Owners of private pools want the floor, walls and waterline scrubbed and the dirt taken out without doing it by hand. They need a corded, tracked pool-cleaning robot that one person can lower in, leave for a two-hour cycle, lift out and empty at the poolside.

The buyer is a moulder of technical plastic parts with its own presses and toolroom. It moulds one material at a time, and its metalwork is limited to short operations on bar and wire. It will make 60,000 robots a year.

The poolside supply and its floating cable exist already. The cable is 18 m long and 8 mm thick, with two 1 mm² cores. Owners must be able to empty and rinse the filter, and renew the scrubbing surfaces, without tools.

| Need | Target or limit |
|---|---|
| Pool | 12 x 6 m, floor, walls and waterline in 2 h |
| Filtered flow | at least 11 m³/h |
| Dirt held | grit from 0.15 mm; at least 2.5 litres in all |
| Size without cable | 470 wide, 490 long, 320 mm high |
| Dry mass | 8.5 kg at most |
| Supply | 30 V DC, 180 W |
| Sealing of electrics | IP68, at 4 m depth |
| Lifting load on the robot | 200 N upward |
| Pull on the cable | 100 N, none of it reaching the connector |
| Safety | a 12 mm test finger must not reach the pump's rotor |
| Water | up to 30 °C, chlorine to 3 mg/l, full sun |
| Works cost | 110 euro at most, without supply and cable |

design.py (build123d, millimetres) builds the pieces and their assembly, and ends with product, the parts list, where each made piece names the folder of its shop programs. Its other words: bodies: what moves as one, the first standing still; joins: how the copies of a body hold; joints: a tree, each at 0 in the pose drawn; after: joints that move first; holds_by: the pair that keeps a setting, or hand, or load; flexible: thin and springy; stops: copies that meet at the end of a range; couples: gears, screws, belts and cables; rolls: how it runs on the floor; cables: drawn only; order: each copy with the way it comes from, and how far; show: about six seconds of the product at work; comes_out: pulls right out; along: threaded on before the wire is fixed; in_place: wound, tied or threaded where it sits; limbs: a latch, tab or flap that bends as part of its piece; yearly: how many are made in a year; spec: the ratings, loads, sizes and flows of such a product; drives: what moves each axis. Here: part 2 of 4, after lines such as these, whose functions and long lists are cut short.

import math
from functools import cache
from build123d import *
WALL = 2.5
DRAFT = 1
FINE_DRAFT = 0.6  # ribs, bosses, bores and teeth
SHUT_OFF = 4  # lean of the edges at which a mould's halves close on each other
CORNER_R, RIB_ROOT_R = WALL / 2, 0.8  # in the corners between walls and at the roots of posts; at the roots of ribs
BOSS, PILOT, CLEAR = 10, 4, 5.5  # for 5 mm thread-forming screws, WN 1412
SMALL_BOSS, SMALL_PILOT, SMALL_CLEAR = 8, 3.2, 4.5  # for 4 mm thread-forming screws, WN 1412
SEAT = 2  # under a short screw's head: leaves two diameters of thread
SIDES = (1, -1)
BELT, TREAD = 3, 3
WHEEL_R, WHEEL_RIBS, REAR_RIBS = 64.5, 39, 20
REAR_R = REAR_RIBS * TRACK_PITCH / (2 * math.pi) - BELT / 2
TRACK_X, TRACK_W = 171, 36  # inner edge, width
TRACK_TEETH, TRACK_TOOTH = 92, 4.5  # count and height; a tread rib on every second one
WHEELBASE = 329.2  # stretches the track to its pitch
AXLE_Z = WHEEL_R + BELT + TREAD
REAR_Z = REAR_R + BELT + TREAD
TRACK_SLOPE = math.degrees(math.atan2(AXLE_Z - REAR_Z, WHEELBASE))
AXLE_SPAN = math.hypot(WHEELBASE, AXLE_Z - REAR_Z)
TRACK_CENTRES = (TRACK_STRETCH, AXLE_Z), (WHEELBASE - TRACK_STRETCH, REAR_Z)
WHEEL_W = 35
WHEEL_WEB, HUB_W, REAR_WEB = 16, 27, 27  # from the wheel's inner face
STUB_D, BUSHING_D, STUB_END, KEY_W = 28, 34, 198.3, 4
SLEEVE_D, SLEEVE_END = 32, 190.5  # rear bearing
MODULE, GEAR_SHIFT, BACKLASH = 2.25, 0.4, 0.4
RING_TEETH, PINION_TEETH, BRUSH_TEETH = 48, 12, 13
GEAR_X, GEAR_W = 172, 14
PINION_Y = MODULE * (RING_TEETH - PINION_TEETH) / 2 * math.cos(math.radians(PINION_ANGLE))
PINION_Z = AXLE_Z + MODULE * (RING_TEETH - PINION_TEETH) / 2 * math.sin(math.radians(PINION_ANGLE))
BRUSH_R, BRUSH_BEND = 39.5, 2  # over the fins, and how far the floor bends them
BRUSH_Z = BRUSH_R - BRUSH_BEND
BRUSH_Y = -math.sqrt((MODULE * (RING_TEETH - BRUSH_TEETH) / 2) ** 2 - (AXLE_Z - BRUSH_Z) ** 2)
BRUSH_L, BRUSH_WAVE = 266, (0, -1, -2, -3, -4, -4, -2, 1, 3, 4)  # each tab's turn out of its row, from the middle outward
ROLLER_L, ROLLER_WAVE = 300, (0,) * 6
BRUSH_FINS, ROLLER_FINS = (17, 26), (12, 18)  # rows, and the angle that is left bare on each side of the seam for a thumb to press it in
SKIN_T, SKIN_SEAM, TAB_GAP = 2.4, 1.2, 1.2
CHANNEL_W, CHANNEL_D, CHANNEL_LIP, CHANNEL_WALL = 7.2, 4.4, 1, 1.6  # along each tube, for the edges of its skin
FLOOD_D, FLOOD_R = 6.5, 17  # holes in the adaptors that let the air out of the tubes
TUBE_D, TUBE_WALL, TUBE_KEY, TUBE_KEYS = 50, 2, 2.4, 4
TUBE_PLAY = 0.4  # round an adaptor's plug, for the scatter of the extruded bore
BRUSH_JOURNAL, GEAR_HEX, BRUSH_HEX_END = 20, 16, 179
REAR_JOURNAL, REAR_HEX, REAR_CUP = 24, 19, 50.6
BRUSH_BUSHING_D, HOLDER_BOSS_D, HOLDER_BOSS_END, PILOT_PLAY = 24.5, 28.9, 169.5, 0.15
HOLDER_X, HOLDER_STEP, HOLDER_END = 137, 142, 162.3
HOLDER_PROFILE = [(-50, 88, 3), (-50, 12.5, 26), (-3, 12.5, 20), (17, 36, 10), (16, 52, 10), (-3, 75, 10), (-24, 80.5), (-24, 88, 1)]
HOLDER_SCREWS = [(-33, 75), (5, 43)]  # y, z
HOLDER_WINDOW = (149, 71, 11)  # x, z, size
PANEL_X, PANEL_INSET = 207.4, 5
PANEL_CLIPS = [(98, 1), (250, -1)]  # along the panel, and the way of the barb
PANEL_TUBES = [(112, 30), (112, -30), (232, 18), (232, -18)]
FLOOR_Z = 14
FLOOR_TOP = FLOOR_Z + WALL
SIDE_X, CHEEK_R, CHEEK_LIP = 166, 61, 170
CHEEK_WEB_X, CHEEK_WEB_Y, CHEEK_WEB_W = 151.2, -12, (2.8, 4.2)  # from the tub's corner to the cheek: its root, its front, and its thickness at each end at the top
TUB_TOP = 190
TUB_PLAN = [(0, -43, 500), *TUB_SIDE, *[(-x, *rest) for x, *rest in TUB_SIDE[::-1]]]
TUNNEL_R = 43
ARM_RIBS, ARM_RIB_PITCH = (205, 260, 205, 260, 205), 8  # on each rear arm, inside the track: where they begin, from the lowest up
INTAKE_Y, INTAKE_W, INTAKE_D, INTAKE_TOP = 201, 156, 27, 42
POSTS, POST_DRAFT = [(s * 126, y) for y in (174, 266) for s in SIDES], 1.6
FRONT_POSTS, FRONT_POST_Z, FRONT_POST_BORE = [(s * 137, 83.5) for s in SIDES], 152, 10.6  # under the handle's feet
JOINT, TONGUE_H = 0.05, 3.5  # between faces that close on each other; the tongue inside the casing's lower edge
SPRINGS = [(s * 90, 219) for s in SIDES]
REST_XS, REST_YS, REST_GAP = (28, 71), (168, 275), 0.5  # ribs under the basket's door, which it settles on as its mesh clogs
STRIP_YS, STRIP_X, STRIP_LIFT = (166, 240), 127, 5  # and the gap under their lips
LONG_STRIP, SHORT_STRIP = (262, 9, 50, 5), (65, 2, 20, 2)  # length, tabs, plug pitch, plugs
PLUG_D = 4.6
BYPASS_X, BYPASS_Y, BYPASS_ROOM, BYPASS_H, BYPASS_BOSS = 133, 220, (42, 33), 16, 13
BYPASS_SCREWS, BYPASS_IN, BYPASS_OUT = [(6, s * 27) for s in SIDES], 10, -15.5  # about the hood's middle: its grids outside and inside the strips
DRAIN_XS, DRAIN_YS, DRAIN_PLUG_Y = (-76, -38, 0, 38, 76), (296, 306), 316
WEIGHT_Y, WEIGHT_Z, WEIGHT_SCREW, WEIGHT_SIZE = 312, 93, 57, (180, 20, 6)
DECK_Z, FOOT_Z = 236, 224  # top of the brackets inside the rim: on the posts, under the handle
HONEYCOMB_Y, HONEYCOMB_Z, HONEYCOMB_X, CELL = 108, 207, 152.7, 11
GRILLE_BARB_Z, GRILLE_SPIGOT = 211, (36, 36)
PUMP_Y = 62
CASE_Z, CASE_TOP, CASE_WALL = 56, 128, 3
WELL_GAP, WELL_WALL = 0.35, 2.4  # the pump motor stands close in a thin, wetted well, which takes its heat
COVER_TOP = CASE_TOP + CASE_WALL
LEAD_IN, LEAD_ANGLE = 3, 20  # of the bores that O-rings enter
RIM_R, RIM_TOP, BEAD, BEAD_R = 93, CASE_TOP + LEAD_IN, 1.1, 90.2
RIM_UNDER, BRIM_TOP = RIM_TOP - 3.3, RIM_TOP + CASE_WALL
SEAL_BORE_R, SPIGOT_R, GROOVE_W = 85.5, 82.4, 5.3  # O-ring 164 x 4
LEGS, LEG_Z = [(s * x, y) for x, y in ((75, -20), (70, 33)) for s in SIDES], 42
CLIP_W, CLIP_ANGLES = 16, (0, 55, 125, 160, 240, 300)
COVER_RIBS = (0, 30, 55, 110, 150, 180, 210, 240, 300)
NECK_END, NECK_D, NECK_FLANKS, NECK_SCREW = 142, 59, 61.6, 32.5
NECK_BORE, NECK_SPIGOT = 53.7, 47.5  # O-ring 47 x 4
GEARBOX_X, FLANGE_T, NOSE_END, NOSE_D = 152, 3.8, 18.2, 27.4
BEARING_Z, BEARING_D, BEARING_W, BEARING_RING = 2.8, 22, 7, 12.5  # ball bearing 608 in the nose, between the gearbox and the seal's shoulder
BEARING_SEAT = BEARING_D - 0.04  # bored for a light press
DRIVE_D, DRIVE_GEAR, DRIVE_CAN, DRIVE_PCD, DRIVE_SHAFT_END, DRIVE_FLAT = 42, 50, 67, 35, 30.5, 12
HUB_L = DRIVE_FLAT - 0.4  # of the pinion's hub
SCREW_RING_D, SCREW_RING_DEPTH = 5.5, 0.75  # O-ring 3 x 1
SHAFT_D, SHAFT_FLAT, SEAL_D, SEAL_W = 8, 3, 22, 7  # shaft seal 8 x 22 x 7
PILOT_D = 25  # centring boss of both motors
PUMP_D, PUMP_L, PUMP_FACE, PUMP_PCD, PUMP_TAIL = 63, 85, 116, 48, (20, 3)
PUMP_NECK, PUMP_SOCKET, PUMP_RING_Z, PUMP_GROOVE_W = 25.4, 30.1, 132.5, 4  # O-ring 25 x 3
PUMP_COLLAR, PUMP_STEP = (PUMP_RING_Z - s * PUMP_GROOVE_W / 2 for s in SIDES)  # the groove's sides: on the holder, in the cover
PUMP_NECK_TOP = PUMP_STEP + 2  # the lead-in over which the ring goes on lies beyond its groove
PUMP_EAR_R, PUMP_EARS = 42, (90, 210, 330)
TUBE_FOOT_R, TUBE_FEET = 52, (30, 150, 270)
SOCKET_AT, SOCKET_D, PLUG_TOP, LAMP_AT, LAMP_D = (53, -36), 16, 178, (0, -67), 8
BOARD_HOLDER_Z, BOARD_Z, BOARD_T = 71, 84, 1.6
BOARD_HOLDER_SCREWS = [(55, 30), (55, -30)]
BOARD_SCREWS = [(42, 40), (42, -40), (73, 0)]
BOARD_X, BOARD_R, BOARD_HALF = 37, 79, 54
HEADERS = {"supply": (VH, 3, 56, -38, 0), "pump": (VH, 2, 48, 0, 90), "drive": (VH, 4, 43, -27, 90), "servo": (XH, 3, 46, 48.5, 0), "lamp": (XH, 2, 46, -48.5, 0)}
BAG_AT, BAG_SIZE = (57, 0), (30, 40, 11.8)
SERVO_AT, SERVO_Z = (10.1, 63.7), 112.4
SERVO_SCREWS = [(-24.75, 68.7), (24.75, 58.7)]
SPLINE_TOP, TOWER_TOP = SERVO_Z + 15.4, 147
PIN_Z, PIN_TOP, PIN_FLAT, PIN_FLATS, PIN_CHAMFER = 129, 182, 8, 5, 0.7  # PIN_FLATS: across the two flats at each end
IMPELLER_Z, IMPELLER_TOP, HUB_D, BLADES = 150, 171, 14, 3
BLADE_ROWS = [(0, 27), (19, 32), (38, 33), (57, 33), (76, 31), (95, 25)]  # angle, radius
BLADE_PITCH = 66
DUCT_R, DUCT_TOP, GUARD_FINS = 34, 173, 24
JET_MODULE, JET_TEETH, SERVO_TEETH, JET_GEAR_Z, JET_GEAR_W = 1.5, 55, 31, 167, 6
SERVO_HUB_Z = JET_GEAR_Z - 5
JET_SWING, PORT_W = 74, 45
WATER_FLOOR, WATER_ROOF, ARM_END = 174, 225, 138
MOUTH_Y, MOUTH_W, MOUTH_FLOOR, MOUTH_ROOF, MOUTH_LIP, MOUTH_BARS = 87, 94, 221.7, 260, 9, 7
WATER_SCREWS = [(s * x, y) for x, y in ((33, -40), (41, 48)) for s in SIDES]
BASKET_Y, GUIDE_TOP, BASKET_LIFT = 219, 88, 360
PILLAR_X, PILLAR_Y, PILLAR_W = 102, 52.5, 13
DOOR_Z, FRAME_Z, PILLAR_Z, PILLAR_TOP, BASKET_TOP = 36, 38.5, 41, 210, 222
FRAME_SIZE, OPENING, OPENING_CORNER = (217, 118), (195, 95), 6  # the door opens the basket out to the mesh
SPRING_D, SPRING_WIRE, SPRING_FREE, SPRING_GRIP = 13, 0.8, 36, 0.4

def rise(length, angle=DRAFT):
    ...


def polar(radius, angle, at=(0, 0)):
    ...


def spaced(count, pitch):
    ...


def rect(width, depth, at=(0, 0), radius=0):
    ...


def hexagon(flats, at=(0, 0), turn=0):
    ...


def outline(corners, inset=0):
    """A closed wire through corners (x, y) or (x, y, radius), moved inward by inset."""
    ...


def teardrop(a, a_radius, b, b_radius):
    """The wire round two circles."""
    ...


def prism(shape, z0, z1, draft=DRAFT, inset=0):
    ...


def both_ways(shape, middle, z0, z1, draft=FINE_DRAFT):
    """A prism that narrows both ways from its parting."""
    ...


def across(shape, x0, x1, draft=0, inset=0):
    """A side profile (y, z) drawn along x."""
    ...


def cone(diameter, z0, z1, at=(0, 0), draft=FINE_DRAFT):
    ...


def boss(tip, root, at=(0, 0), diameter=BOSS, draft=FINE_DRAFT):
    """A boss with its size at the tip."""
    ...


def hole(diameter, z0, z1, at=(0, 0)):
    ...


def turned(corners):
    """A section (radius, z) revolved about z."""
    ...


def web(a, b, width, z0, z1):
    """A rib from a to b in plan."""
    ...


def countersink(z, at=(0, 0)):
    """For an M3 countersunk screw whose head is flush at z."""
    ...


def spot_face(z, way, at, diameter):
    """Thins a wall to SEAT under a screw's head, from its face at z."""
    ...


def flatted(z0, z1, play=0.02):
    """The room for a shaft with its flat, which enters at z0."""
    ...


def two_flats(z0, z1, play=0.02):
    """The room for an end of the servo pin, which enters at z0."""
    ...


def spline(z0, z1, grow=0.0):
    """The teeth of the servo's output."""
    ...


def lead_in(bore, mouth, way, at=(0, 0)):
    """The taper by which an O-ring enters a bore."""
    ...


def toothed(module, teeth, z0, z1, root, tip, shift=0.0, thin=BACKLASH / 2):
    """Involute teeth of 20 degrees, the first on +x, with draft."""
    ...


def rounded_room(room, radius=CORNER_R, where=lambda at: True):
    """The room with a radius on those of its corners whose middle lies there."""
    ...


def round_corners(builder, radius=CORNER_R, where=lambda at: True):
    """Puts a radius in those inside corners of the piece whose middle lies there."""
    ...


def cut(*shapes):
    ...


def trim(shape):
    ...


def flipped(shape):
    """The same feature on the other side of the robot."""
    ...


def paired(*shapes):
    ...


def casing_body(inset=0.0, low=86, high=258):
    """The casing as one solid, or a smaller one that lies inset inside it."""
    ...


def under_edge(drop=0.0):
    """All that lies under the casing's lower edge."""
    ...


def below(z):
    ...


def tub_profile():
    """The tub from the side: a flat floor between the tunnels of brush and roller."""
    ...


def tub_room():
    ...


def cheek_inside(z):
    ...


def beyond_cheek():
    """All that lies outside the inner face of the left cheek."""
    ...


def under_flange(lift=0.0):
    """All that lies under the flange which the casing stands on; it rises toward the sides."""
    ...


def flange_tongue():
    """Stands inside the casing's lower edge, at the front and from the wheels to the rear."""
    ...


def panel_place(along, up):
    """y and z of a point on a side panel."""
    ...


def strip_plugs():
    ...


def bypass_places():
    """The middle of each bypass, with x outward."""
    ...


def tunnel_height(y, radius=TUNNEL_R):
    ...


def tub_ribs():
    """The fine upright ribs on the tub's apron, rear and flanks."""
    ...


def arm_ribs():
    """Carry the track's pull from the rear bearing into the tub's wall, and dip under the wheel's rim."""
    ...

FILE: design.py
def cheek_web():
    """Holds the stub axle square against the track's pull and the pinion's push; it stands between the brush holder and the flange."""
    at_tub, at_cheek = (CHEEK_WEB_Y + width for width in CHEEK_WEB_W)
    plan = [(HOLDER_STEP, CHEEK_WEB_Y), (SIDE_X - 1, CHEEK_WEB_Y), (SIDE_X - 1, at_cheek), (CHEEK_WEB_X, at_tub, RIB_ROOT_R), (CHEEK_WEB_X, 0), (HOLDER_STEP, 0)]
    return prism(plan, AXLE_Z + CHEEK_R, AXLE_Z, FINE_DRAFT) & across(tub_profile(), -200, 200) & under_flange()


def leg_places():
    return [(x, PUMP_Y + y) for x, y in LEGS]


def floor_cores():
    """The hollows that reach up into the tub from below: posts, motor seats and intake."""
    posts = [rounded_room(cone(24.2, FLOOR_Z, DECK_Z - 19, at, POST_DRAFT), where=lambda at: at.Z > TUB_TOP) for at in POSTS]
    return [*posts, *[boss(FRONT_POST_Z - WALL, FLOOR_Z, at, FRONT_POST_BORE) for at in FRONT_POSTS],
            *[cone(15, FLOOR_Z, LEG_Z - SEAT, at, 2) for at in leg_places()], prism(rect(INTAKE_W - 4.4, INTAKE_D - 4.4, (0, INTAKE_Y), 2), FLOOR_Z, INTAKE_TOP)]


def post_vents():
    """A notch in the top of each hollow post lets its air out."""
    tops = [(at, 5.7, DECK_Z - 16.5) for at in POSTS[::2]] + [(FRONT_POSTS[0], 4.9, FRONT_POST_Z)]
    return paired(*[prism(rect(7, 2.8, (x - radius - 2.8, y)), z, z - 5.5, SHUT_OFF) for (x, y), radius, z in tops])


def side_holes(side):
    """The holes through one side wall, drawn on the left. The brush holder's boss and the drive's nose are located in theirs."""
    seat = HOLDER_BOSS_D / 2 + rise(HOLDER_BOSS_END - SIDE_X + 2, FINE_DRAFT) + PILOT_PLAY - 0.05
    holes = [Plane.YZ * hole(CLEAR, 155, 172, at) for at in HOLDER_SCREWS] + [across(teardrop((BRUSH_Y, BRUSH_Z), seat, (BRUSH_Y, 0), seat + 0.5), 172, 158)]
    holes += [Plane.YZ * Pos(*panel_place(along, 0)) * Rot(0, 0, -TRACK_SLOPE) * prism(rect(13, 4), 170, 158, FINE_DRAFT) for along, _ in PANEL_CLIPS]
    if side < 0:
        holes += [Plane.YZ * hole(NOSE_D + 2 * PILOT_PLAY, 168, 158, (PINION_Y, PINION_Z))]
    return holes


def basket_guide(at, turn, depth):
    """A rib with a lead-in that stands beside the basket's frame at this point."""
    side = [(0.05, FLOOR_Z + 1), (0.8, GUIDE_TOP - 10), (6, GUIDE_TOP), (depth, GUIDE_TOP), (depth + 1.5, FLOOR_Z + 1)]
    return Location((at[0], BASKET_Y + at[1]), turn - 90) * (across(side, -3, 3) & prism(rect(2.9, 200), FLOOR_Z, GUIDE_TOP, FINE_DRAFT))


def make_chassis():
    axle, rear_axle = (0, AXLE_Z), (WHEELBASE, REAR_Z)
    with BuildPart() as chassis:
        add(prism(TUB_PLAN, TUB_TOP, 0) & prism(rect(2 * SIDE_X, 900), 0, 200, 0))
        add(prism(rect(420, 440, (0, 155)), 0, 200, 0) - under_flange())
        round_corners(chassis)
        add(tub_ribs())
        trim(across(tub_profile(), -200, 200))
        trim((casing_body(1.2) & under_edge(JOINT)) + flange_tongue() + below(87))
        disc = Plane.YZ * cone(2 * CHEEK_R, 161, CHEEK_LIP, axle, DRAFT) & across(rect(200, 200, (0, FLOOR_Z + 100)), 161, CHEEK_LIP, DRAFT)
        lip = Plane.YZ * cone(2 * CHEEK_R - 5, CHEEK_LIP, SIDE_X, axle, DRAFT) & across(rect(200, 200, (0, FLOOR_Z + 102.5)), CHEEK_LIP, SIDE_X)
        arm = across([(255, FLOOR_Z), (WHEELBASE + 26, FLOOR_Z, 24), (WHEELBASE + 26, 62, 24), (290, 84, 10), (255, 84)], 161, SIDE_X)
        add(paired((disc - rounded_room(lip, where=lambda at: at.X < SIDE_X + 1)) & beyond_cheek(), arm & beyond_cheek(), cheek_web()))
        round_corners(chassis, where=lambda at: 162 < abs(at.X) < 164.5 and at.Z < 110)
        cut(tub_room())
        # Rear bearing bosses with their ribs, stub axles and pegs for the side panels
        add(paired(Plane.YZ * boss(SLEEVE_END - 0.5, SIDE_X, rear_axle, SLEEVE_D + 5.4), *arm_ribs()))
        round_corners(chassis, RIB_ROOT_R, lambda at: abs(abs(at.X) - SIDE_X) < 0.1 and at.Y > min(ARM_RIBS) - 1 and at.Z < REAR_Z + SLEEVE_D)
        stub = cone(STUB_D, SIDE_X, STUB_END, axle) - cone(STUB_D - 5.2, STUB_END, SIDE_X, axle) - prism(rect(KEY_W + 0.6, 8, (0, AXLE_Z + STUB_D / 2)), STUB_END, SIDE_X + 2, FINE_DRAFT)
        pegs = [cone(4.4, SIDE_X, SIDE_X + 6, panel_place(*at), 2) for at in PANEL_TUBES]
        add(paired(*[Plane.YZ * s for s in (stub, boss(STUB_END, SIDE_X, axle), *pegs)]))
        round_corners(chassis, where=lambda at: abs(abs(at.X) - SIDE_X) < 0.1 and math.dist((at.Y, at.Z), axle) < SLEEVE_D)
        cut(*paired(Plane.YZ * cone(PILOT, STUB_END, SIDE_X, axle), Plane.YZ * cone(SLEEVE_D, SLEEVE_END, 158, rear_axle),
                    across(rect(40, REAR_JOURNAL + 1, (WHEELBASE + 20, REAR_Z)), SLEEVE_END, 158, FINE_DRAFT)))
        cut(*side_holes(1), *map(flipped, side_holes(-1)))
        # Posts for the casing, seats for motor unit, springs and weight, intake and basket guides
        add(paired(*[cone(29, FLOOR_Z + 1, DECK_Z - 16.5, at, POST_DRAFT) for at in POSTS[::2]]) + [boss(DECK_Z - WALL, DECK_Z - 17, at) for at in POSTS])
        add(paired(boss(FRONT_POST_Z, FLOOR_Z + 1, FRONT_POSTS[1], FRONT_POST_BORE + 4.2)))
        add([cone(20, FLOOR_Z + 1, LEG_Z, at, 2) for at in leg_places()] + [prism(rect(INTAKE_W, INTAKE_D, (0, INTAKE_Y), 4), FLOOR_Z + 1, INTAKE_TOP)])
        round_corners(chassis, where=lambda at: abs(at.Z - FLOOR_TOP) < 0.1 and abs(at.X) < 150)
        add(paired(web(FRONT_POSTS[0], (SIDE_X - 1, FRONT_POSTS[0][1]), 3.2, FLOOR_Z + 1, 80)))
        round_corners(chassis, RIB_ROOT_R, lambda at: abs(at.Y - FRONT_POSTS[0][1]) < 2 and at.Z < 81)
        add([cone(SPRING_D - 2 * SPRING_WIRE + SPRING_GRIP, FLOOR_Z + 1, FLOOR_TOP + 6, at) - cone(8, FLOOR_TOP + 6, FLOOR_TOP, at, 2) for at in SPRINGS])
        inside = across(tub_profile(), -200, 200, inset=1)
        add([boss(WEIGHT_Z, 70, (s * WEIGHT_SCREW, WEIGHT_Y)) & inside for s in SIDES])
        guides = [basket_guide((x, FRAME_SIZE[1] / 2), 90, 40) & inside for x in (19, PILLAR_X)]
        add(paired(*guides, basket_guide((PILLAR_X, -FRAME_SIZE[1] / 2), -90, 14)))
        round_corners(chassis, RIB_ROOT_R, lambda at: min(abs(abs(at.X) - x) for x in (19, PILLAR_X)) < 2 and 140 < at.Y < 322)
        add(paired(*[basket_guide((FRAME_SIZE[0] / 2, y - BASKET_Y), 0, 12) for _, y in POSTS[::2]]))
        add(paired(*[web((x, REST_YS[0]), (x, REST_YS[1]), WALL, FLOOR_Z + 1, DOOR_Z - REST_GAP) for x in REST_XS]))
        round_corners(chassis, RIB_ROOT_R, lambda at: min(abs(abs(at.X) - x) for x in REST_XS) < 2 and REST_YS[0] - 1 < at.Y < REST_YS[1] + 1 and abs(at.Z - FLOOR_TOP) < 0.1)
        cut(*floor_cores(), *[cone(PILOT, DECK_Z - WALL, DECK_Z - 16.5, at) for at in POSTS], *[cone(PILOT, WEIGHT_Z, WEIGHT_Z - 11, (s * WEIGHT_SCREW, WEIGHT_Y)) for s in SIDES])
        cut(*[hole(CLEAR, LEG_Z - 3, LEG_Z, at) for at in leg_places()], *[hole(CLEAR, FRONT_POST_Z - 3, FRONT_POST_Z, at) for at in FRONT_POSTS], *post_vents())
        # Drain grid, bypass grids and holes for the rubber plugs
        cut(*[prism(rect(26, 8.4, (x, y)), 50, 90) for x in DRAIN_XS for y in DRAIN_YS], *[hole(PLUG_D, 70, 86, (x, DRAIN_PLUG_Y)) for x in DRAIN_XS])
        with BuildSketch(Plane.XY.offset(FLOOR_Z)):
            with Locations(*bypass_places()):
                with Locations((BYPASS_IN, 0)), GridLocations(8, 8, 2, 3):
                    Rectangle(6, 6)
                with Locations((BYPASS_OUT, 0)), GridLocations(0, 8, 1, 4):
                    Rectangle(10, 6)
                with Locations(*BYPASS_SCREWS):
                    Circle(CLEAR / 2)
            with Locations(*strip_plugs()):
                Circle(PLUG_D / 2)
        extrude(amount=WALL, mode=Mode.SUBTRACT)
    return chassis.part


def make_weight():
    with BuildPart() as weight:
        Box(*WEIGHT_SIZE, align=(Align.CENTER, Align.CENTER, Align.MIN))
        with Locations((0, 0, WEIGHT_SIZE[2])), GridLocations(2 * WEIGHT_SCREW, 0, 2, 1):
            Hole(CLEAR / 2)
    return weight.part


def plug(at, z0, z1):
    """A rubber plug that is pulled through a hole, and catches at z1."""
    return Pos(*at) * turned([(0, z0), (PLUG_D / 2 - 0.05, z0), (PLUG_D / 2 - 0.05, z1), (3, z1), (3, z1 + 0.8), (1.6, z1 + 3), (0, z1 + 3)])


def strip(length, tabs, pitch, plugs):
    with BuildPart() as skirt:
        with BuildSketch(Plane.YZ):
            Polygon((-4, 0), (-4, -1.8), (2.2, -1.8), (2.8, STRIP_LIFT - FLOOR_Z), (4, STRIP_LIFT - FLOOR_Z), (4, 0), align=None)
        extrude(amount=length / 2, both=True)
        with Locations((0, 3, -FLOOR_Z / 2 - 3)), GridLocations(length / tabs, 0, tabs - 1, 1):
            Box(1.5, 4, FLOOR_Z, mode=Mode.SUBTRACT)
        add([plug((x, 0), -1, WALL) for x in spaced(plugs, pitch)])
    return skirt.part


def make_long_strip():
    return strip(*LONG_STRIP)


def make_short_strip():
    return strip(*SHORT_STRIP)


def flap_arc(radius):
    return Plane.YZ * hole(2 * radius, -120, 120, (WHEELBASE, REAR_Z))


def make_drain_flap():
    with BuildPart() as flap:
        add(flap_arc(TUNNEL_R - 0.02) & prism(rect(188, 42, (0, 301)), REAR_Z + 16, 90, 0))
        add([plug((x, DRAIN_PLUG_Y), 76, tunnel_height(DRAIN_PLUG_Y + 3, TUNNEL_R + WALL)) for x in DRAIN_XS])
        cut(flap_arc(TUNNEL_R - 1.6))
    return flap.part


def bypass_outline():
    """Of the hood's flange and of the flap under it, with an ear for each screw."""
    x, y, ear = BYPASS_ROOM[0] / 2 + 4, BYPASS_ROOM[1] / 2 + 4, 7.5
    at, reach = BYPASS_SCREWS[0]
    half = [(x, y, 4), (at + ear, y), (at + ear, reach + ear, ear - 0.01), (at - ear, reach + ear, ear - 0.01), (at - ear, y), (-x, y, 4)]
    return half + [(a, -b, *rest) for a, b, *rest in half[::-1]]


def bypass_window():
    """The flap's opening, round the tongue that lies on the outer grid."""
    x, y = BYPASS_ROOM[0] / 2, BYPASS_ROOM[1] / 2
    return [(x, -y, 1.5), (x, y), (BYPASS_IN + 8.5, y), (BYPASS_IN + 8.5, 2.5 - y, 1.5), (BYPASS_IN - 8.5, 2.5 - y, 1.5), (BYPASS_IN - 8.5, y), (-x, y, 3), (-x, -y, 3)]


def make_bypass_flap():
    with BuildPart() as flap:  # the hood's gasket; its tongue lets water in and no dirt back
        with BuildSketch():
            add(Face(outline(bypass_outline())))
            add(Face(outline(bypass_window())), mode=Mode.SUBTRACT)
            with Locations(*BYPASS_SCREWS):
                Circle(CLEAR / 2, mode=Mode.SUBTRACT)
        extrude(amount=1.5)
    return flap.part


def bypass_room():
    return prism(rect(*BYPASS_ROOM, radius=1.5), 0, BYPASS_H, 2)


def make_bypass_cover():
    """A closed hood from the grid outside the strips to the one inside them: it feeds the intake, and so the filter, when the strips seal on the floor."""
    with BuildPart() as cover:
        add([prism(bypass_outline(), 0, 2, 0), prism(rect(*BYPASS_ROOM, radius=1.5), 0, BYPASS_H + 2, 2, -2), *[boss(BYPASS_BOSS, 0, at) for at in BYPASS_SCREWS]])
        cut(bypass_room(), *[cone(PILOT, 0, BYPASS_BOSS, at) for at in BYPASS_SCREWS])
    return cover.part


# Running gear; each piece's z points outward
def track_line(grow):
    """The slack track's outline, this far outside its inner face."""
    return teardrop(TRACK_CENTRES[0], WHEEL_R + grow, TRACK_CENTRES[1], REAR_R + grow)


def track_band(grow, half):
    return prism(track_line(grow), -half, half, 0)


def tooth_places():
    """On the track's inner face, with x outward: evenly spaced along the belt's middle, from its front end."""
    middle = track_line(BELT / 2)
    first = middle.param_at_point(middle.closest_points(polar(WHEEL_R, 180 - TRACK_SLOPE, TRACK_CENTRES[0]))[0])
    runs = [(first + k / TRACK_TEETH) % 1 for k in range(TRACK_TEETH)]
    return [Location(Plane(middle.position_at(run), x_dir=middle.tangent_at(run).cross(Vector(0, 0, 1)), z_dir=(0, 0, 1))) * Pos(-BELT / 2, 0) for run in runs]


def make_track():
    half = TRACK_W / 2
    tooth = prism([(1, -2.2), (1, 2.2), (0, 2.2), (-TRACK_TOOTH, 1.4), (-TRACK_TOOTH, -1.4), (0, -2.2)], 4 - half, half - 4, 0)
    rib = prism([(2, -3.6), (BELT + TREAD, -1), (BELT + TREAD, 1), (2, 3.6)], -half, half, 0)
    rib &= Plane.XZ * prism([(0, -half), (BELT + 1, -half), (BELT + TREAD + 0.5, 2 - half), (BELT + TREAD + 0.5, half - 2), (BELT + 1, half), (0, half)], -5, 5, 0)
    with BuildPart() as track:
        add(track_band(BELT + 1, half))
        cut(track_band(BELT + 2, half - 2) - track_band(BELT, half), track_band(0, half))  # leaves a raised edge on each side
        add([place * tooth for place in tooth_places()] + [place * rib for place in tooth_places()[::2]])
    return track.part


def wheel_rim(radius, ribs):
    """A rim with ribs between the track's teeth, and a flange on its outer edge."""
    root, flange = radius - TRACK_TOOTH - 0.3, WHEEL_W - 2.4
    rib = prism([(root - 1.5, -1.7), (radius - 0.03, -1.4), (radius - 0.03, 1.4), (root - 1.5, 1.7)], flange, 0, FINE_DRAFT)
    return [cone(2 * root, flange, 0), hole(2 * radius + 0.1, flange, WHEEL_W), *[Rot(0, 0, 360 * k / ribs) * rib for k in range(ribs)]]


def make_front_wheel():
    pitch, web_top = MODULE * RING_TEETH / 2, WHEEL_WEB + 2.4
    with BuildPart() as wheel:
        add(wheel_rim(WHEEL_R, WHEEL_RIBS))
        cut(toothed(MODULE, RING_TEETH, 0, WHEEL_WEB, pitch - 0.6 * MODULE, pitch + 1.5 * MODULE, GEAR_SHIFT, -BACKLASH / 2), cone(115, WHEEL_W, web_top))
        add([cone(BUSHING_D + 5.8, WHEEL_WEB, 0), cone(BUSHING_D + 5.4, web_top, HUB_W)])
        with PolarLocations(0, 4, 45):
            add([prism(rect(39, 1.8, (38, s * 6)), web_top, web_top + 4) for s in SIDES])
        with BuildSketch(Plane.XY.offset(WHEEL_WEB)):  # windows between the four spokes
            with PolarLocations(0, 4):
                add(Face(outline([(14, 0, 9), (54, -28), (54, 28)])))
            Circle(50, mode=Mode.INTERSECT)
        extrude(amount=web_top - WHEEL_WEB, mode=Mode.SUBTRACT)
        cut(cone(BUSHING_D + 0.2, 0, HUB_W))
    return wheel.part


def make_wheel_bushing():
    length, collar = STUB_END - SIDE_X, TRACK_X - SIDE_X - 0.3
    with BuildPart() as bushing:
        add([cone(BUSHING_D, collar - 2.4, length), hole(BUSHING_D + 6, collar - 2.4, collar), hole(BUSHING_D - 1, 0, collar)])
        cut(cone(STUB_D + 0.15, 0, length), cone(STUB_D + 2 * CORNER_R, 0, 2 * CORNER_R, draft=45))  # countersunk for the radius at the stub's root
        add(prism(rect(3.4, KEY_W, (STUB_D / 2 - 0.4, 0)), length, 3, FINE_DRAFT))  # lug in the stub's groove
    return bushing.part


def make_wheel_disk():
    with BuildPart() as disk:
        with BuildSketch():
            Circle(BUSHING_D / 2 + 3)
            Circle(CLEAR / 2, mode=Mode.SUBTRACT)
        extrude(amount=WALL)
        with BuildSketch():  # spigot inside the stub, with a key
            Circle(STUB_D / 2 - 2.8)
            Circle(STUB_D / 2 - 4.8, mode=Mode.SUBTRACT)
            with Locations((STUB_D / 2 - 3.2, 0)):
                Rectangle(2, KEY_W)
        extrude(amount=-2.5)
    return disk.part


def make_rear_wheel():
    web_top, hub = REAR_WEB + WALL, SLEEVE_END + 0.3 - TRACK_X
    with BuildPart() as wheel:
        add(wheel_rim(REAR_R, REAR_RIBS))
        cut(cone(REAR_CUP, 0, REAR_WEB), cone(50, WHEEL_W, web_top))
        add(cone(REAR_HEX + 7.6, REAR_WEB, hub))
        round_corners(wheel, where=lambda at: math.hypot(at.X, at.Y) < 25.5)
        cut(prism(hexagon(REAR_HEX + 0.15), hub, REAR_WEB, FINE_DRAFT), hole(CLEAR, REAR_WEB, web_top))
        with BuildSketch(Plane.XY.offset(REAR_WEB)):
            with PolarLocations(7.4, 6):
                Circle(1.8)
        extrude(amount=WALL, mode=Mode.SUBTRACT)
    return wheel.part


def make_rear_sleeve():
    length = SLEEVE_END - SIDE_X + 2
    with BuildPart() as sleeve:
        add(cone(SLEEVE_D - 2.6, length, 0))
        add([Rot(0, 0, a) * prism(rect(6, 2.8, (SLEEVE_D / 2 - 2, 0)), length, 0, FINE_DRAFT) & cone(SLEEVE_D + 0.06, length, 0) for a in (0, *range(66, 300, 38))])
        add([prism(rect(6, 2.2, (10.5, s * (REAR_JOURNAL / 2 - 0.75))), length, 0, FINE_DRAFT) for s in SIDES])  # keys in the slot of the boss
        cut(cone(REAR_JOURNAL + 0.1, 0, length))
    return sleeve.part

def adaptor(journal, shoulder, flats=0, end=0, collar=0):
    """The end of a roller: a slotted plug, a flange with flood holes, a journal and a hexagon for wheel or gear; z = 0 is the tube's end."""
    bore = TUBE_D - 2 * TUBE_WALL
    fit = bore / 2 - TUBE_PLAY
    with BuildPart() as part:
        add([cone(2 * fit, 0, -22), hole(TUBE_D + 4, 0, 2.3), cone(journal, 2.3, shoulder)])
        add(turned([(fit - 1, -21.5), (fit, -20), (fit, -19), (fit - 1, -15)]))  # a second land, so that it doesn't rock in the tube
        if collar:  # bears on the cheek when the wheel is pulled outward
            add(boss(collar, 2.3, diameter=SLEEVE_D + 5.2) - cone(SLEEVE_D + 1, collar, 2.3))
        if flats:
            add(prism(hexagon(flats), shoulder, end, FINE_DRAFT))
            coring = flats / 2 - 5.4
            cut(cone(PILOT, end, end - 14.5), *[cone(coring, end, end - 14.5, polar((BOSS + coring) / 2, 60 * k)) for k in range(6)])
        cut(cone(bore - 5, -22, 0), cone(journal - 5, 0, end - 17 if flats else shoulder))
        with PolarLocations(FLOOD_R, TUBE_KEYS, 45):
            add(boss(0, max(collar, 2.3), diameter=FLOOD_D), mode=Mode.SUBTRACT)
        with PolarLocations(bore / 2, TUBE_KEYS):
            add(prism(rect(10, TUBE_KEY + 0.6), -22, 0, FINE_DRAFT), mode=Mode.SUBTRACT)
        cut(prism(rect(10, CHANNEL_W + 2 * CHANNEL_WALL + 0.8, (bore / 2, 0)), -22, 0, FINE_DRAFT))
    return part.part


def make_rear_adaptor():
    return adaptor(REAR_JOURNAL, SLEEVE_END + 0.3 - ROLLER_L / 2, REAR_HEX, TRACK_X + REAR_WEB - ROLLER_L / 2, SIDE_X - 3 - ROLLER_L / 2)


def make_long_adaptor():
    return adaptor(BRUSH_JOURNAL, GEAR_X - BRUSH_L / 2, GEAR_HEX, BRUSH_HEX_END - BRUSH_L / 2)


def make_short_adaptor():
    return adaptor(BRUSH_JOURNAL, HOLDER_BOSS_END - BRUSH_L / 2)


def tube_section():
    """Of the roller tubes: three keys inside, and on +x an undercut channel."""
    outer, bore = TUBE_D / 2, TUBE_D / 2 - TUBE_WALL
    with BuildSketch() as section:
        Circle(outer)
        Circle(bore, mode=Mode.SUBTRACT)
        with PolarLocations(bore - 1, TUBE_KEYS):
            Rectangle(3, TUBE_KEY)
        with Locations((outer - CHANNEL_D - CHANNEL_WALL, 0)):
            Rectangle(CHANNEL_D + 0.8, CHANNEL_W + 2 * CHANNEL_WALL, align=(Align.MIN, Align.CENTER))
        with Locations((outer - CHANNEL_D, 0)):
            Rectangle(CHANNEL_D - CHANNEL_WALL, CHANNEL_W, align=(Align.MIN, Align.CENTER), mode=Mode.SUBTRACT)
            Rectangle(CHANNEL_D + 1, CHANNEL_W - 2 * CHANNEL_LIP, align=(Align.MIN, Align.CENTER), mode=Mode.SUBTRACT)
    return section.sketch


def tube(length):
    with BuildPart() as part:
        extrude(tube_section(), amount=length / 2, both=True)
    return part.part


def make_brush_tube():
    return tube(BRUSH_L)


def make_roller_tube():
    return tube(ROLLER_L)


def fin_angles(rows, bare):
    return [180 + angle for angle in spaced(rows, (360 - 2 * bare) / (rows - 1))]


def finned_skin(length, fins, wave):
    """A mat that is wrapped round its tube, and changed in place: its two barbed edges snap into the channel. It is moulded curled, not flat"""
    inner, root, turns = TUBE_D / 2, TUBE_D / 2 + SKIN_T, [*wave[:0:-1], *wave]
    pitch, neck, catch, tip = length / len(turns), CHANNEL_W / 2 - CHANNEL_LIP, inner - CHANNEL_WALL - 0.05, inner - CHANNEL_D + 0.3
    edge = [(inner + 1, 0), (inner + 1, neck), (catch, neck), (catch, neck + 0.8), (catch - 0.6, neck + 0.8), (tip, neck - 0.6), (tip, 0)]
    tab = Plane.YZ * prism(rect(1.7, pitch - TAB_GAP), root - 0.2, BRUSH_R, 1.5)
    with BuildPart() as skin:
        with BuildSketch():
            Circle(root)
            Circle(inner, mode=Mode.SUBTRACT)
            add([Face(outline([(x, s * y) for x, y in edge[::s]])) for s in SIDES])
            Polygon((0, 0), (TUBE_D, -SKIN_SEAM), (TUBE_D, SKIN_SEAM), align=None, mode=Mode.SUBTRACT)
        extrude(amount=length / 2, both=True)
        add([Location((0, 0, z), angle - turn) * tab for angle in fin_angles(*fins) for turn, z in zip(turns, spaced(len(turns), pitch))])
    return skin.part


def make_brush_skin():
    return finned_skin(BRUSH_L, BRUSH_FINS, BRUSH_WAVE)


def make_roller_skin():
    return finned_skin(ROLLER_L, ROLLER_FINS, ROLLER_WAVE)


def holder_room():
    profile = [(y, z, *[max(r, 2.8 + CORNER_R) for r in radius]) for y, z, *radius in HOLDER_PROFILE]
    box = rounded_room(prism(profile, HOLDER_END, HOLDER_STEP + 2.2, inset=2.4), 1.1, lambda at: at.Z < HOLDER_END - 1)
    return box + rounded_room(cone(44.4, HOLDER_STEP + 4, HOLDER_X + 2.2, (BRUSH_Y, BRUSH_Z)), 1.1, lambda at: at.Z < HOLDER_STEP)


def holder_window(reach=20):
    x, z, size = HOLDER_WINDOW
    return Plane((HOLDER_PROFILE[0][0] - reach, z, x), x_dir=(0, 1, 0), z_dir=(1, 0, 0)) * prism(rect(size, size), 0, reach + 4, 0)


@cache
def make_left_holder():
    axis = (BRUSH_Y, BRUSH_Z)
    with BuildPart() as holder:
        add([prism(HOLDER_PROFILE, HOLDER_END, HOLDER_STEP), cone(49.6, HOLDER_STEP, HOLDER_X, axis)])
        cut(holder_room(), holder_window())
        add(boss(HOLDER_BOSS_END, HOLDER_X + 1, axis, HOLDER_BOSS_D))  # sits in the cheek's slot, and carries the bearing out to the gear
        round_corners(holder, 1.1, lambda at: abs(at.Z - HOLDER_X - 2.2) < 0.1)
        add([boss(cheek_inside(z) - 0.05, HOLDER_STEP + 1, (y, z), 9.4) for y, z in HOLDER_SCREWS])
        cut(prism(rect(3, 3.3, (BRUSH_Y + BRUSH_BUSHING_D / 2, BRUSH_Z)), HOLDER_X, HOLDER_X + 2.1, 0))  # for the bushing's key
        cut(cone(BRUSH_BUSHING_D, HOLDER_X, HOLDER_BOSS_END, axis), *[cone(PILOT, SIDE_X - 2, HOLDER_STEP + 2.2, at) for at in HOLDER_SCREWS])
    return holder.part


def make_right_holder():
    with BuildPart() as holder:
        add(make_left_holder())
        mirror(about=Plane.XY, mode=Mode.REPLACE)
    return holder.part


def make_brush_bushing():
    length = HOLDER_BOSS_END - HOLDER_X
    with BuildPart() as bushing:
        with BuildSketch(Plane.XZ):
            inner, outer = BRUSH_JOURNAL / 2 + 0.1, BRUSH_BUSHING_D / 2 + 0.03
            Polygon((inner + 0.5, -1.4), (15, -1.4), (15, 0), (outer, 0), (outer - rise(length, FINE_DRAFT), length), (inner - rise(length + 1.4, FINE_DRAFT), length), (inner, -0.9), align=None)
        revolve(axis=Axis.Z)
        add(prism(rect(2.6, 3, (BRUSH_BUSHING_D / 2, 0)), 0, 1.9, 0))  # key
    return bushing.part


def small_gear(teeth):
    pitch = MODULE * teeth / 2
    return toothed(MODULE, teeth, 0, GEAR_W, pitch - 0.85 * MODULE, pitch + 1.28 * MODULE, GEAR_SHIFT)


def make_brush_gear():
    seat = BRUSH_HEX_END - GEAR_X
    with BuildPart() as gear:
        add(small_gear(BRUSH_TEETH))
        cut(prism(hexagon(GEAR_HEX + 0.15), 0, seat, FINE_DRAFT), cone(21, GEAR_W, seat + 2.4), hole(CLEAR, seat, seat + 3))
    return gear.part


def pinion_pocket():
    return prism(hexagon(GEAR_HEX + 0.3), 0, GEARBOX_X + DRIVE_SHAFT_END - GEAR_X, FINE_DRAFT)


def make_pinion():
    with BuildPart() as pinion:
        add(small_gear(PINION_TEETH))
        cut(pinion_pocket(), countersink(GEAR_W))
    return pinion.part


def hub_bore():
    with BuildSketch() as bore:
        Circle(SHAFT_D / 2 + 0.05)
        with Locations((SHAFT_FLAT + 0.05, 0)):
            Rectangle(2, SHAFT_D, align=(Align.MIN, Align.CENTER), mode=Mode.SUBTRACT)
    return bore.sketch


def make_pinion_hub():
    """Takes the torque off the shaft's flat, which plastic wouldn't bear; z = 0 is the flat's shoulder."""
    with BuildPart() as hub:
        with BuildSketch():
            Polygon(*hexagon(GEAR_HEX), align=None)
            add(hub_bore(), mode=Mode.SUBTRACT)
        extrude(amount=HUB_L)
    return hub.part


def panel_outline(inset=0.0):
    return teardrop((0, 0), AXLE_Z - PANEL_INSET - inset, (AXLE_SPAN, 0), REAR_Z - PANEL_INSET - inset)


def panel_catch():
    """How far the barbs' faces lie behind the panel."""
    return SIDE_X - 3.5 - PANEL_X


def make_side_panel():
    def field(inset, z0):
        return Solid.make_loft([panel_outline(inset).translate((0, 0, z0)), panel_outline(inset + 5).translate((0, 0, z0 + 2))], ruled=True)

    with BuildPart() as panel:
        add(prism(panel_outline(), 0, 2.8, 3))
        cut(prism(panel_outline(4), 2.8, 2, 30))  # leaves a bead round the edge
        add(field(7, 2))
        cut(field(7.5, -0.6))
        # Ribs, tubes that stand on the chassis's pegs, and two clips
        ribs = [*zip(PANEL_TUBES[:2], PANEL_TUBES[2:]), ((WHEEL_R + 3, 0), (PANEL_CLIPS[1][0], 0))]
        add([prism([(a[0], a[1] + 0.8), (a[0], a[1] - 0.8), (b[0], b[1] - 0.8), (b[0], b[1] + 0.8)], 2.5, -9, FINE_DRAFT) for a, b in ribs])
        add([boss(SIDE_X - PANEL_X, 2.5, at, 8) for at in PANEL_TUBES])
        cut(*[cone(4.6, SIDE_X - PANEL_X, 1.4, at) for at in PANEL_TUBES])
        for along, way in PANEL_CLIPS:
            catch = panel_catch()
            side = [(-1.6, 2.5), (3.2, 2.5), (3.2, -0.5), (1.9, -0.5), (1.9, catch), (2.7, catch), (2.7, catch - 0.8), (0.9, catch - 4), (0, catch - 4), (-0.9, -0.5)]
            add(across([(way * y, z) for y, z in side], along - 8, along + 8) & prism(rect(13, 12, (along, 0)), 2.5, catch - 5, FINE_DRAFT))
    return panel.part


# Sealed motor unit
def neck_axis():
    return PINION_Y - PUMP_Y, PINION_Z


def neck_screws():
    return [(neck_axis()[0] + s * NECK_SCREW, PINION_Z) for s in SIDES]


def brush_arch(radius):
    return Plane.YZ * hole(2 * radius, -100, 100, (BRUSH_Y - PUMP_Y, BRUSH_Z))


def well(grow):
    """The section of the pump motor's well, this far outside the motor."""
    floor, tail, radius = PUMP_FACE - PUMP_L - grow, PUMP_TAIL[0] / 2 + grow, PUMP_D / 2 + grow
    return [(0, floor - PUMP_TAIL[1]), (tail, floor - PUMP_TAIL[1], grow), (tail + 0.1, floor), (radius, floor, grow + 0.85)], radius + rise(CASE_Z - floor, FINE_DRAFT)


def housing_room():
    floor, ledge, (bottom, mouth) = CASE_Z + CASE_WALL, CASE_TOP - GROOVE_W, well(WELL_GAP)
    section = [*bottom, (mouth, floor, 4), (SPIGOT_R - 0.8, floor, 2), (SPIGOT_R + 0.3, ledge), (SEAL_BORE_R - 0.03, ledge),
               (SEAL_BORE_R + 0.02, CASE_TOP), (SEAL_BORE_R + rise(LEAD_IN, LEAD_ANGLE), RIM_TOP), (0, RIM_TOP)]
    return rounded_room(turned(section) - brush_arch(TUNNEL_R + 6.7), where=lambda at: at.Z < ledge - 1)


def neck_bore():
    return Plane.YZ * (cone(NECK_BORE + rise(2 * LEAD_IN, FINE_DRAFT), -NECK_END, -50, neck_axis()) + lead_in(NECK_BORE, -NECK_END, 1, neck_axis()))


def beads(z, way):
    """The straight beads that the closing clips hook behind, on a face of the rim."""
    section = [(BEAD_R, -1), (BEAD_R, BEAD), (BEAD_R + 1.3, BEAD), (BEAD_R + 2.3, -0.4), (BEAD_R + 2.3, -1)]
    bead = Plane.XZ * prism([(r, z + way * up) for r, up in section], -CLIP_W / 2, CLIP_W / 2, 0)
    return [Rot(0, 0, a) * bead for a in CLIP_ANGLES]


def make_housing():
    bottom, mouth = well(WELL_GAP + WELL_WALL)
    section = [*bottom, (mouth, CASE_Z, 1.5), (SEAL_BORE_R - 1.1, CASE_Z, 4), (SEAL_BORE_R, 119), (88.3, 121), (88.5, RIM_UNDER, 1), (RIM_R, RIM_UNDER + 0.3), (RIM_R, RIM_TOP), (0, RIM_TOP)]
    with BuildPart() as housing:
        add([turned(section), Plane.YZ * boss(-NECK_END, -45, neck_axis(), NECK_D)])
        round_corners(housing, RIB_ROOT_R, lambda at: at.X < -60 and at.Z < 118)
        add(beads(RIM_UNDER, -1))
        flanks = Plane.XZ * prism([(-NECK_END, -1.1), (-45, -1.1), (-45, 6.2), (-NECK_END, 5.2)], -NECK_D, NECK_D, 0)  # run on behind the ears
        add(Pos(0, *neck_axis()) * (flanks & prism(rect(400, NECK_FLANKS), 7, -2)))
        for y, z in neck_screws():
            add(Plane.YZ * hole(BOSS, -NECK_END, 13 - NECK_END, (y, z)) & both_ways(rect(13, 12, (6.5 - NECK_END, y)), z, z - 6, z + 6))
        add([boss(LEG_Z, CASE_Z + 1, at) for at in LEGS])
        round_corners(housing, RIB_ROOT_R, lambda at: abs(at.Z - CASE_Z) < 2)
        cut(brush_arch(TUNNEL_R + 4))
        cut(housing_room(), neck_bore())
        add([boss(BOARD_HOLDER_Z, CASE_Z + 1, at, SMALL_BOSS) for at in BOARD_HOLDER_SCREWS])
        round_corners(housing, where=lambda at: at.Z < BOARD_HOLDER_Z and min(math.dist((at.X, at.Y), on) for on in BOARD_HOLDER_SCREWS) < SMALL_BOSS)
        cut(*[cone(PILOT, LEG_Z, CASE_Z, at) for at in LEGS], *[cone(SMALL_PILOT, BOARD_HOLDER_Z, CASE_Z + CASE_WALL, at) for at in BOARD_HOLDER_SCREWS])
        cut(*[Plane.YZ * cone(PILOT, -NECK_END, 10.5 - NECK_END, at) for at in neck_screws()])
    return housing.part


def seal_seat(top, at=(0, 0)):
    """The bore for a shaft seal, with its lead-in."""
    return cone(SEAL_D, top, top - SEAL_W - 0.3, at) + cone(SEAL_D + 0.6, top, top - 1, at, 20)


def bolt_circle(diameter):
    return [polar(diameter / 2, 45 + 90 * k) for k in range(4)]


def make_drive_flange():
    """z = 0 is the gearbox's face; x points to the rear. Its nose holds bearing and seal, and sits in the chassis's wall, which takes the pinion's side force."""
    seat, groove, land, bore = NECK_END - GEARBOX_X, NECK_SPIGOT / 2, NECK_BORE / 2 - 0.2, DRIVE_D / 2 + 0.2
    back, ahead, nose = seat - LEAD_IN, seat - LEAD_IN - GROOVE_W, NOSE_D / 2 - rise(NOSE_END - 12.5, FINE_DRAFT)
    spigot = [(groove, seat, 0.6), (groove, seat - 1.4, 0.6), (land, seat - 1.4), (land, back), (groove, back), (groove, ahead), (land, ahead), (land, ahead - 1.5), (land - 0.8, ahead - WALL)]
    with BuildPart() as flange:
        add(turned([(0, NOSE_END), (nose - 0.8, NOSE_END), (nose, NOSE_END - 1.5), (nose + rise(NOSE_END - FLANGE_T, FINE_DRAFT), FLANGE_T, CORNER_R), (groove, FLANGE_T, 1.5), (groove + 0.3, seat + SEAT, CORNER_R),
                    (NECK_D / 2, seat + SEAT), (NECK_D / 2, seat), *spigot, (bore + 0.25, ahead - WALL), (bore, 0, 0.7), (PILOT_D / 2 + 0.05, 0), (PILOT_D / 2 + 0.05, 2.6), (0, 2.6)]))
        with BuildSketch(Plane.XY.offset(seat)):
            SlotOverall(2 * NECK_SCREW + BOSS + 1, 20)
            Circle(groove + 3, mode=Mode.SUBTRACT)
            with GridLocations(2 * NECK_SCREW, 0, 2, 1):
                Circle(CLEAR / 2, mode=Mode.SUBTRACT)
        extrude(amount=SEAT)
        cut(seal_seat(NOSE_END), hole(SEAL_D - 3.5, NOSE_END, 0), hole(BEARING_SEAT, 2, BEARING_Z + BEARING_W), cone(BEARING_SEAT + 0.8, 2.3, 3.5, draft=20))
        cut(*[hole(3.2, 0, FLANGE_T, at) for at in bolt_circle(DRIVE_PCD)], *[hole(7.1, FLANGE_T, FLANGE_T + 2, at) for at in bolt_circle(DRIVE_PCD)])  # with room for the heads in the nose's root
        cut(*[hole(SCREW_RING_D, FLANGE_T, FLANGE_T - SCREW_RING_DEPTH, at) for at in bolt_circle(DRIVE_PCD)])  # an O-ring under each head keeps the water from the threads
    return flange.part


def pump_ears():
    return [polar(PUMP_EAR_R, a) for a in PUMP_EARS]


def tube_feet():
    return [polar(TUBE_FOOT_R, a) for a in TUBE_FEET]


def make_pump_holder():
    top, neck = PUMP_FACE + WALL, PUMP_NECK / 2
    lead = [(neck, PUMP_STEP, 2), (neck - rise(PUMP_NECK_TOP - PUMP_STEP, LEAD_ANGLE), PUMP_NECK_TOP)]
    with BuildPart() as holder:
        with BuildSketch(Plane.XY.offset(PUMP_FACE)):
            Circle(PUMP_D / 2)
            add([Face(teardrop((0, 0), 20, at, 6)) for at in pump_ears()])
            with Locations(*pump_ears()):
                Circle(SMALL_CLEAR / 2, mode=Mode.SUBTRACT)
        extrude(amount=WALL)
        add(boss(PUMP_COLLAR, top, diameter=PUMP_SOCKET - 0.4))
        round_corners(holder, where=lambda at: math.hypot(at.X, at.Y) < PUMP_SOCKET)
        add(turned([(0, PUMP_COLLAR), (neck + rise(PUMP_GROOVE_W, FINE_DRAFT), PUMP_COLLAR), *lead, (0, PUMP_NECK_TOP)]))
        pilot = rounded_room(cone(PILOT_D + 0.15, PUMP_FACE, PUMP_NECK_TOP - SEAL_W - 3), where=lambda at: at.Z > top)
        cut(pilot, cone(11, PUMP_NECK_TOP, PUMP_FACE), seal_seat(PUMP_NECK_TOP))
        cut(*[countersink(top, at) for at in bolt_circle(PUMP_PCD)], *[spot_face(PUMP_FACE, 1, at, SMALL_BOSS) for at in pump_ears()])
    return holder.part


def make_unit_cover():
    chamber = TOWER_TOP - SEAL_W - 2.8
    hanging = [(at, PUMP_FACE + WALL) for at in pump_ears()] + [(at, SERVO_Z + 2.5) for at in SERVO_SCREWS]
    with BuildPart() as cover:
        add(turned([(0, CASE_TOP), (SPIGOT_R - 2.8, CASE_TOP, 1), (SPIGOT_R - 2.6, 119), (SPIGOT_R - 0.8, 119), (SPIGOT_R - 0.05, 120.5), (SPIGOT_R + 0.03, CASE_TOP), (SEAL_BORE_R - 0.2, CASE_TOP),
                    (SEAL_BORE_R - 0.1, RIM_TOP), (RIM_R, RIM_TOP), (RIM_R - 0.05, BRIM_TOP), (SPIGOT_R + 0.4, BRIM_TOP), (SPIGOT_R + 0.2, COVER_TOP), (0, COVER_TOP)]))
        add(beads(BRIM_TOP, 1))
        add([Rot(0, 0, a) * prism(rect(67, 2, (50.5, 0)), COVER_TOP, COVER_TOP + 5) for a in COVER_RIBS])
        add([Rot(0, 0, a) * prism(rect(4, 2, (87.5, s * (CLIP_W / 2 + 1.3))), BRIM_TOP, BRIM_TOP + 3) for a in CLIP_ANGLES for s in SIDES])  # keep the clips in their places
        add([boss(PUMP_STEP + WALL, COVER_TOP, diameter=PUMP_SOCKET + 5.2), boss(PUMP_NECK_TOP + WALL, PUMP_STEP, diameter=PUMP_NECK + 5.2), boss(TOWER_TOP, COVER_TOP, SERVO_AT, SEAL_D + 5.2)])
        add([boss(IMPELLER_Z, COVER_TOP, at) for at in tube_feet()] + [boss(z, CASE_TOP, at, SMALL_BOSS) for at, z in hanging])
        cut(cone(PUMP_SOCKET + 0.1, CASE_TOP, PUMP_STEP), cone(PUMP_SOCKET + 2 * rise(2.6, LEAD_ANGLE), CASE_TOP, CASE_TOP + 2.7, draft=LEAD_ANGLE))
        cut(cone(PUMP_NECK + 0.5, PUMP_STEP, PUMP_NECK_TOP), hole(16, PUMP_NECK_TOP, PUMP_NECK_TOP + WALL))
        cut(seal_seat(TOWER_TOP, SERVO_AT), cone(SEAL_D, CASE_TOP, chamber, SERVO_AT), hole(SHAFT_D + 0.3, chamber, TOWER_TOP, SERVO_AT))
        cut(*[cone(PILOT, IMPELLER_Z, COVER_TOP, at) for at in tube_feet()], *[cone(SMALL_PILOT, z, CASE_TOP, at) for at, z in hanging])
        cut(hole(SOCKET_D + 0.2, CASE_TOP, COVER_TOP, SOCKET_AT), hole(LAMP_D + 0.2, CASE_TOP, COVER_TOP, LAMP_AT))
    return cover.part


def make_closing_clip():
    """Hooks behind the beads of housing and cover. Its section is drawn as radius and height; z runs along the rim."""
    back, low, top, barb = RIM_R + 0.1, RIM_UNDER - BEAD, BRIM_TOP + BEAD, BEAD_R - 0.1
    outside = [(88.7, low - 0.6), (88.7, low - 1.7), (back + 1.8, low - 1.7, 2), (back + 1.8, top + 1.7, 2), (87.5, top + 1.7), (86, top + 3), (85.5, top + 1.7)]
    inside = [(barb - 0.8, BRIM_TOP), (barb, BRIM_TOP), (barb, top), (back, top), (back, low), (barb, low), (barb, RIM_UNDER), (barb - 0.5, RIM_UNDER)]
    with BuildPart() as clip:
        add(both_ways(outside + inside, 0, -CLIP_W / 2, CLIP_W / 2))
    return clip.part


def make_board_holder():
    top, pocket = BOARD_HOLDER_Z + WALL, rect(BAG_SIZE[0] + 5, BAG_SIZE[1] + 5, BAG_AT, 4)
    with BuildPart() as holder:
        add(prism([(BOARD_X, -45.5, 4), (48, -45.5, 4), (BOARD_R - 1, -20, 8), (BOARD_R - 1, 20, 8), (48, 45.5, 4), (BOARD_X, 45.5, 4)], BOARD_HOLDER_Z, top, 0))
        add([boss(BOARD_Z, top, at, 6.5) for at in BOARD_SCREWS])
        add(prism(pocket, BOARD_HOLDER_Z, CASE_Z + CASE_WALL + 0.5) - prism(pocket, CASE_Z, BOARD_HOLDER_Z, inset=1.8))  # keeps the desiccant off the motors
        round_corners(holder, 1, lambda at: abs(at.Z - BOARD_HOLDER_Z) < 0.1 and abs(at.X - BAG_AT[0]) < 16.5 and abs(at.Y) < 21.5)
        cut(*[cone(2.3, BOARD_Z, top, at) for at in BOARD_SCREWS], *[hole(SMALL_CLEAR, BOARD_HOLDER_Z, top, at) for at in BOARD_HOLDER_SCREWS])
    return holder.part


def make_board():
    with BuildPart() as board:
        with BuildSketch():
            Circle(BOARD_R)
            with Locations((BOARD_X, 0)):
                Rectangle(BOARD_R, 2 * BOARD_HALF, align=(Align.MIN, Align.CENTER), mode=Mode.INTERSECT)
            with Locations(*BOARD_SCREWS):
                Circle(1.6, mode=Mode.SUBTRACT)
            for (pitch, *_), ways, x, y, turn in HEADERS.values():
                with Locations(Location((x, y), turn)), GridLocations(pitch, 0, ways, 1):
                    Circle(0.2 * pitch, mode=Mode.SUBTRACT)
        extrude(amount=BOARD_T)
    return board.part


# Pump and jet selector
def blade_place(angle):
    return Rot(0, 0, -angle) * Pos(0, 0, IMPELLER_Z + 1.6 + BLADE_PITCH * angle / 360)


def blade_section(angle, corners):
    return blade_place(angle) * (Plane.XZ * outline(corners))


def under_blades():
    step = Solid.make_loft([blade_section(a, [(5.5, -40), (48, -40), (45, 0), (5.5, 0)]) for a, _ in BLADE_ROWS])
    step += blade_place(BLADE_ROWS[-1][0]) * across([(0, 0), (-rise(40, SHUT_OFF), -40), (0, -40)], 5.5, 45)  # leans down from the trailing edge
    return [Rot(0, 0, 360 * k / BLADES) * step for k in range(BLADES)]


def make_impeller():
    root = HUB_D / 2 - 1
    blade = Solid.make_loft([blade_section(a, [(root, -1.4), (r, -0.9), (r, 0.9), (root, 1.4)]) for a, r in BLADE_ROWS])
    with BuildPart() as impeller:
        add(cone(HUB_D, IMPELLER_Z, IMPELLER_TOP))
        add([boss(IMPELLER_Z, IMPELLER_TOP, diameter=HUB_D + 0.1) & step for step in under_blades()])  # under a blade the hub's draft runs the other way
        with PolarLocations(0, BLADES):
            add(blade)
        cut(flatted(IMPELLER_Z, IMPELLER_TOP - 3), countersink(IMPELLER_TOP))
    return impeller.part


def make_impeller_tube():
    top, outer = IMPELLER_Z + WALL, DUCT_R + WALL
    with BuildPart() as duct:
        with BuildSketch(Plane.XY.offset(IMPELLER_Z)):
            Circle(outer + 6)
            add([Face(teardrop((0, 0), 27, at, 7.5)) for at in tube_feet() + WATER_SCREWS + [SERVO_AT]])
        extrude(amount=WALL)
        add([boss(JET_GEAR_Z, top, diameter=2 * outer + 1.8), boss(DUCT_TOP, JET_GEAR_Z, diameter=2 * outer - 0.2), *[boss(WATER_FLOOR, top, at) for at in WATER_SCREWS]])
        with PolarLocations(outer + 3.8, GUARD_FINS):  # keep fingers and twigs out of the inlet
            add(prism(rect(3.6, 2), IMPELLER_Z, COVER_TOP + 6))
        cut(turned([(0, IMPELLER_Z), (DUCT_R + 3, IMPELLER_Z), (DUCT_R + 0.4, IMPELLER_Z + 1.5, 3), (DUCT_R, DUCT_TOP), (0, DUCT_TOP)]))
        cut(*[cone(PILOT, WATER_FLOOR, IMPELLER_Z, at) for at in WATER_SCREWS], *[hole(CLEAR, IMPELLER_Z, top, at) for at in tube_feet()], hole(SHAFT_D + 0.4, IMPELLER_Z, top, SERVO_AT))
        cut(*[spot_face(top, -1, at, BOSS) for at in tube_feet()])
    return duct.part


def jet_gear(teeth):
    pitch = JET_MODULE * teeth / 2
    return toothed(JET_MODULE, teeth, JET_GEAR_Z, JET_GEAR_Z + JET_GEAR_W, pitch - 1.25 * JET_MODULE, pitch + JET_MODULE)


def jet_window():
    low, high = WATER_FLOOR + WALL, WATER_ROOF - 2 * WALL - 0.6
    return Plane.XZ * prism(rect(PORT_W, high - low, (0, (low + high) / 2), 3), -45, -20, FINE_DRAFT)


def jet_room():
    return rounded_room(cone(2 * (DUCT_R + WALL + 0.25), JET_GEAR_Z, WATER_ROOF - WALL - 2.9), where=lambda at: at.Z > WATER_FLOOR)


def make_adjusting_tube():
    """Turns on the impeller tube and sends the jet through its one window; the water lifts it against a small collar on its pivot."""
    bore, top = DUCT_R + WALL + 0.25, WATER_ROOF - WALL - 0.5
    with BuildPart() as hood:
        add([Rot(0, 0, math.degrees(math.atan2(*SERVO_AT[::-1]))) * jet_gear(JET_TEETH), cone(2 * bore + 4.8, JET_GEAR_Z, top), cone(5.7, top, WATER_ROOF), hole(11, top, top + 0.3)])
        cut(jet_room(), jet_window(), cone(2.4, WATER_ROOF, top))
    return hood.part


def make_servo_gear():
    top = JET_GEAR_Z + JET_GEAR_W
    with BuildPart() as gear:
        add(Rot(0, 0, math.degrees(math.atan2(*SERVO_AT[::-1]))) * jet_gear(SERVO_TEETH))
        add(cone(13, JET_GEAR_Z, SERVO_HUB_Z))
        cut(turned([(6.3, top), (19.2, top), (19, JET_GEAR_Z + 2.4), (6.5, JET_GEAR_Z + 2.4)]), two_flats(SERVO_HUB_Z, top))
    return gear.part


def make_servo_pin():
    """Its flats carry the spacer and the gear; z = 0 is its lower end."""
    length = PIN_TOP - PIN_Z
    with BuildPart() as pin:
        Cylinder(SHAFT_D / 2, length, align=(Align.CENTER, Align.CENTER, Align.MIN))
        chamfer(pin.edges().filter_by(GeomType.CIRCLE), PIN_CHAMFER)
        with BuildSketch(Plane.XZ):
            with GridLocations(PIN_FLATS + 2, 0, 2, 1):
                Rectangle(2, PIN_FLAT, align=(Align.CENTER, Align.MIN))
                with Locations((0, SERVO_HUB_Z - PIN_Z)):
                    Rectangle(2, length, align=(Align.CENTER, Align.MIN))
        extrude(amount=SHAFT_D, both=True, mode=Mode.SUBTRACT)
    return pin.part


def make_servo_spacer():
    """Couples the servo's spline to the pin."""
    low, top = SPLINE_TOP - 3.4, PIN_Z + PIN_FLAT - 0.2
    with BuildPart() as spacer:
        add([cone(12.6, PIN_Z, top), cone(12.6, PIN_Z, low)])
        cut(spline(low, SPLINE_TOP, -0.03), two_flats(top, PIN_Z))
    return spacer.part


def water_ducts(inset, z0, z1):
    """The water tube from above: a chamber, an arm and the fan to the rear."""
    half, draft = PORT_W / 2 + WALL - inset, FINE_DRAFT
    port = [polar(side * half, 180 - JET_SWING, polar(along, 90 - JET_SWING)) for along, side in ((0, 1), (0, -1), (DUCT_R, -1))]
    end = [(x, HONEYCOMB_Y - PUMP_Y + side * (GRILLE_SPIGOT[0] / 2 - inset)) for x, side in ((ARM_END - 6, -1), (ARM_END + 5, -1), (ARM_END + 5, 1), (ARM_END - 6, 1))]
    arm = prism(port + end, z0, z1, draft)
    fan = [(half, 0), (half, 38), (MOUTH_W / 2 - inset, MOUTH_Y - 6), (MOUTH_W / 2 - inset, MOUTH_Y + 5)]
    return cone(2 * (DUCT_R + 8.6 - inset), z0, z1), arm, prism(fan + [(-x, y) for x, y in fan[::-1]], z0, z1, draft)
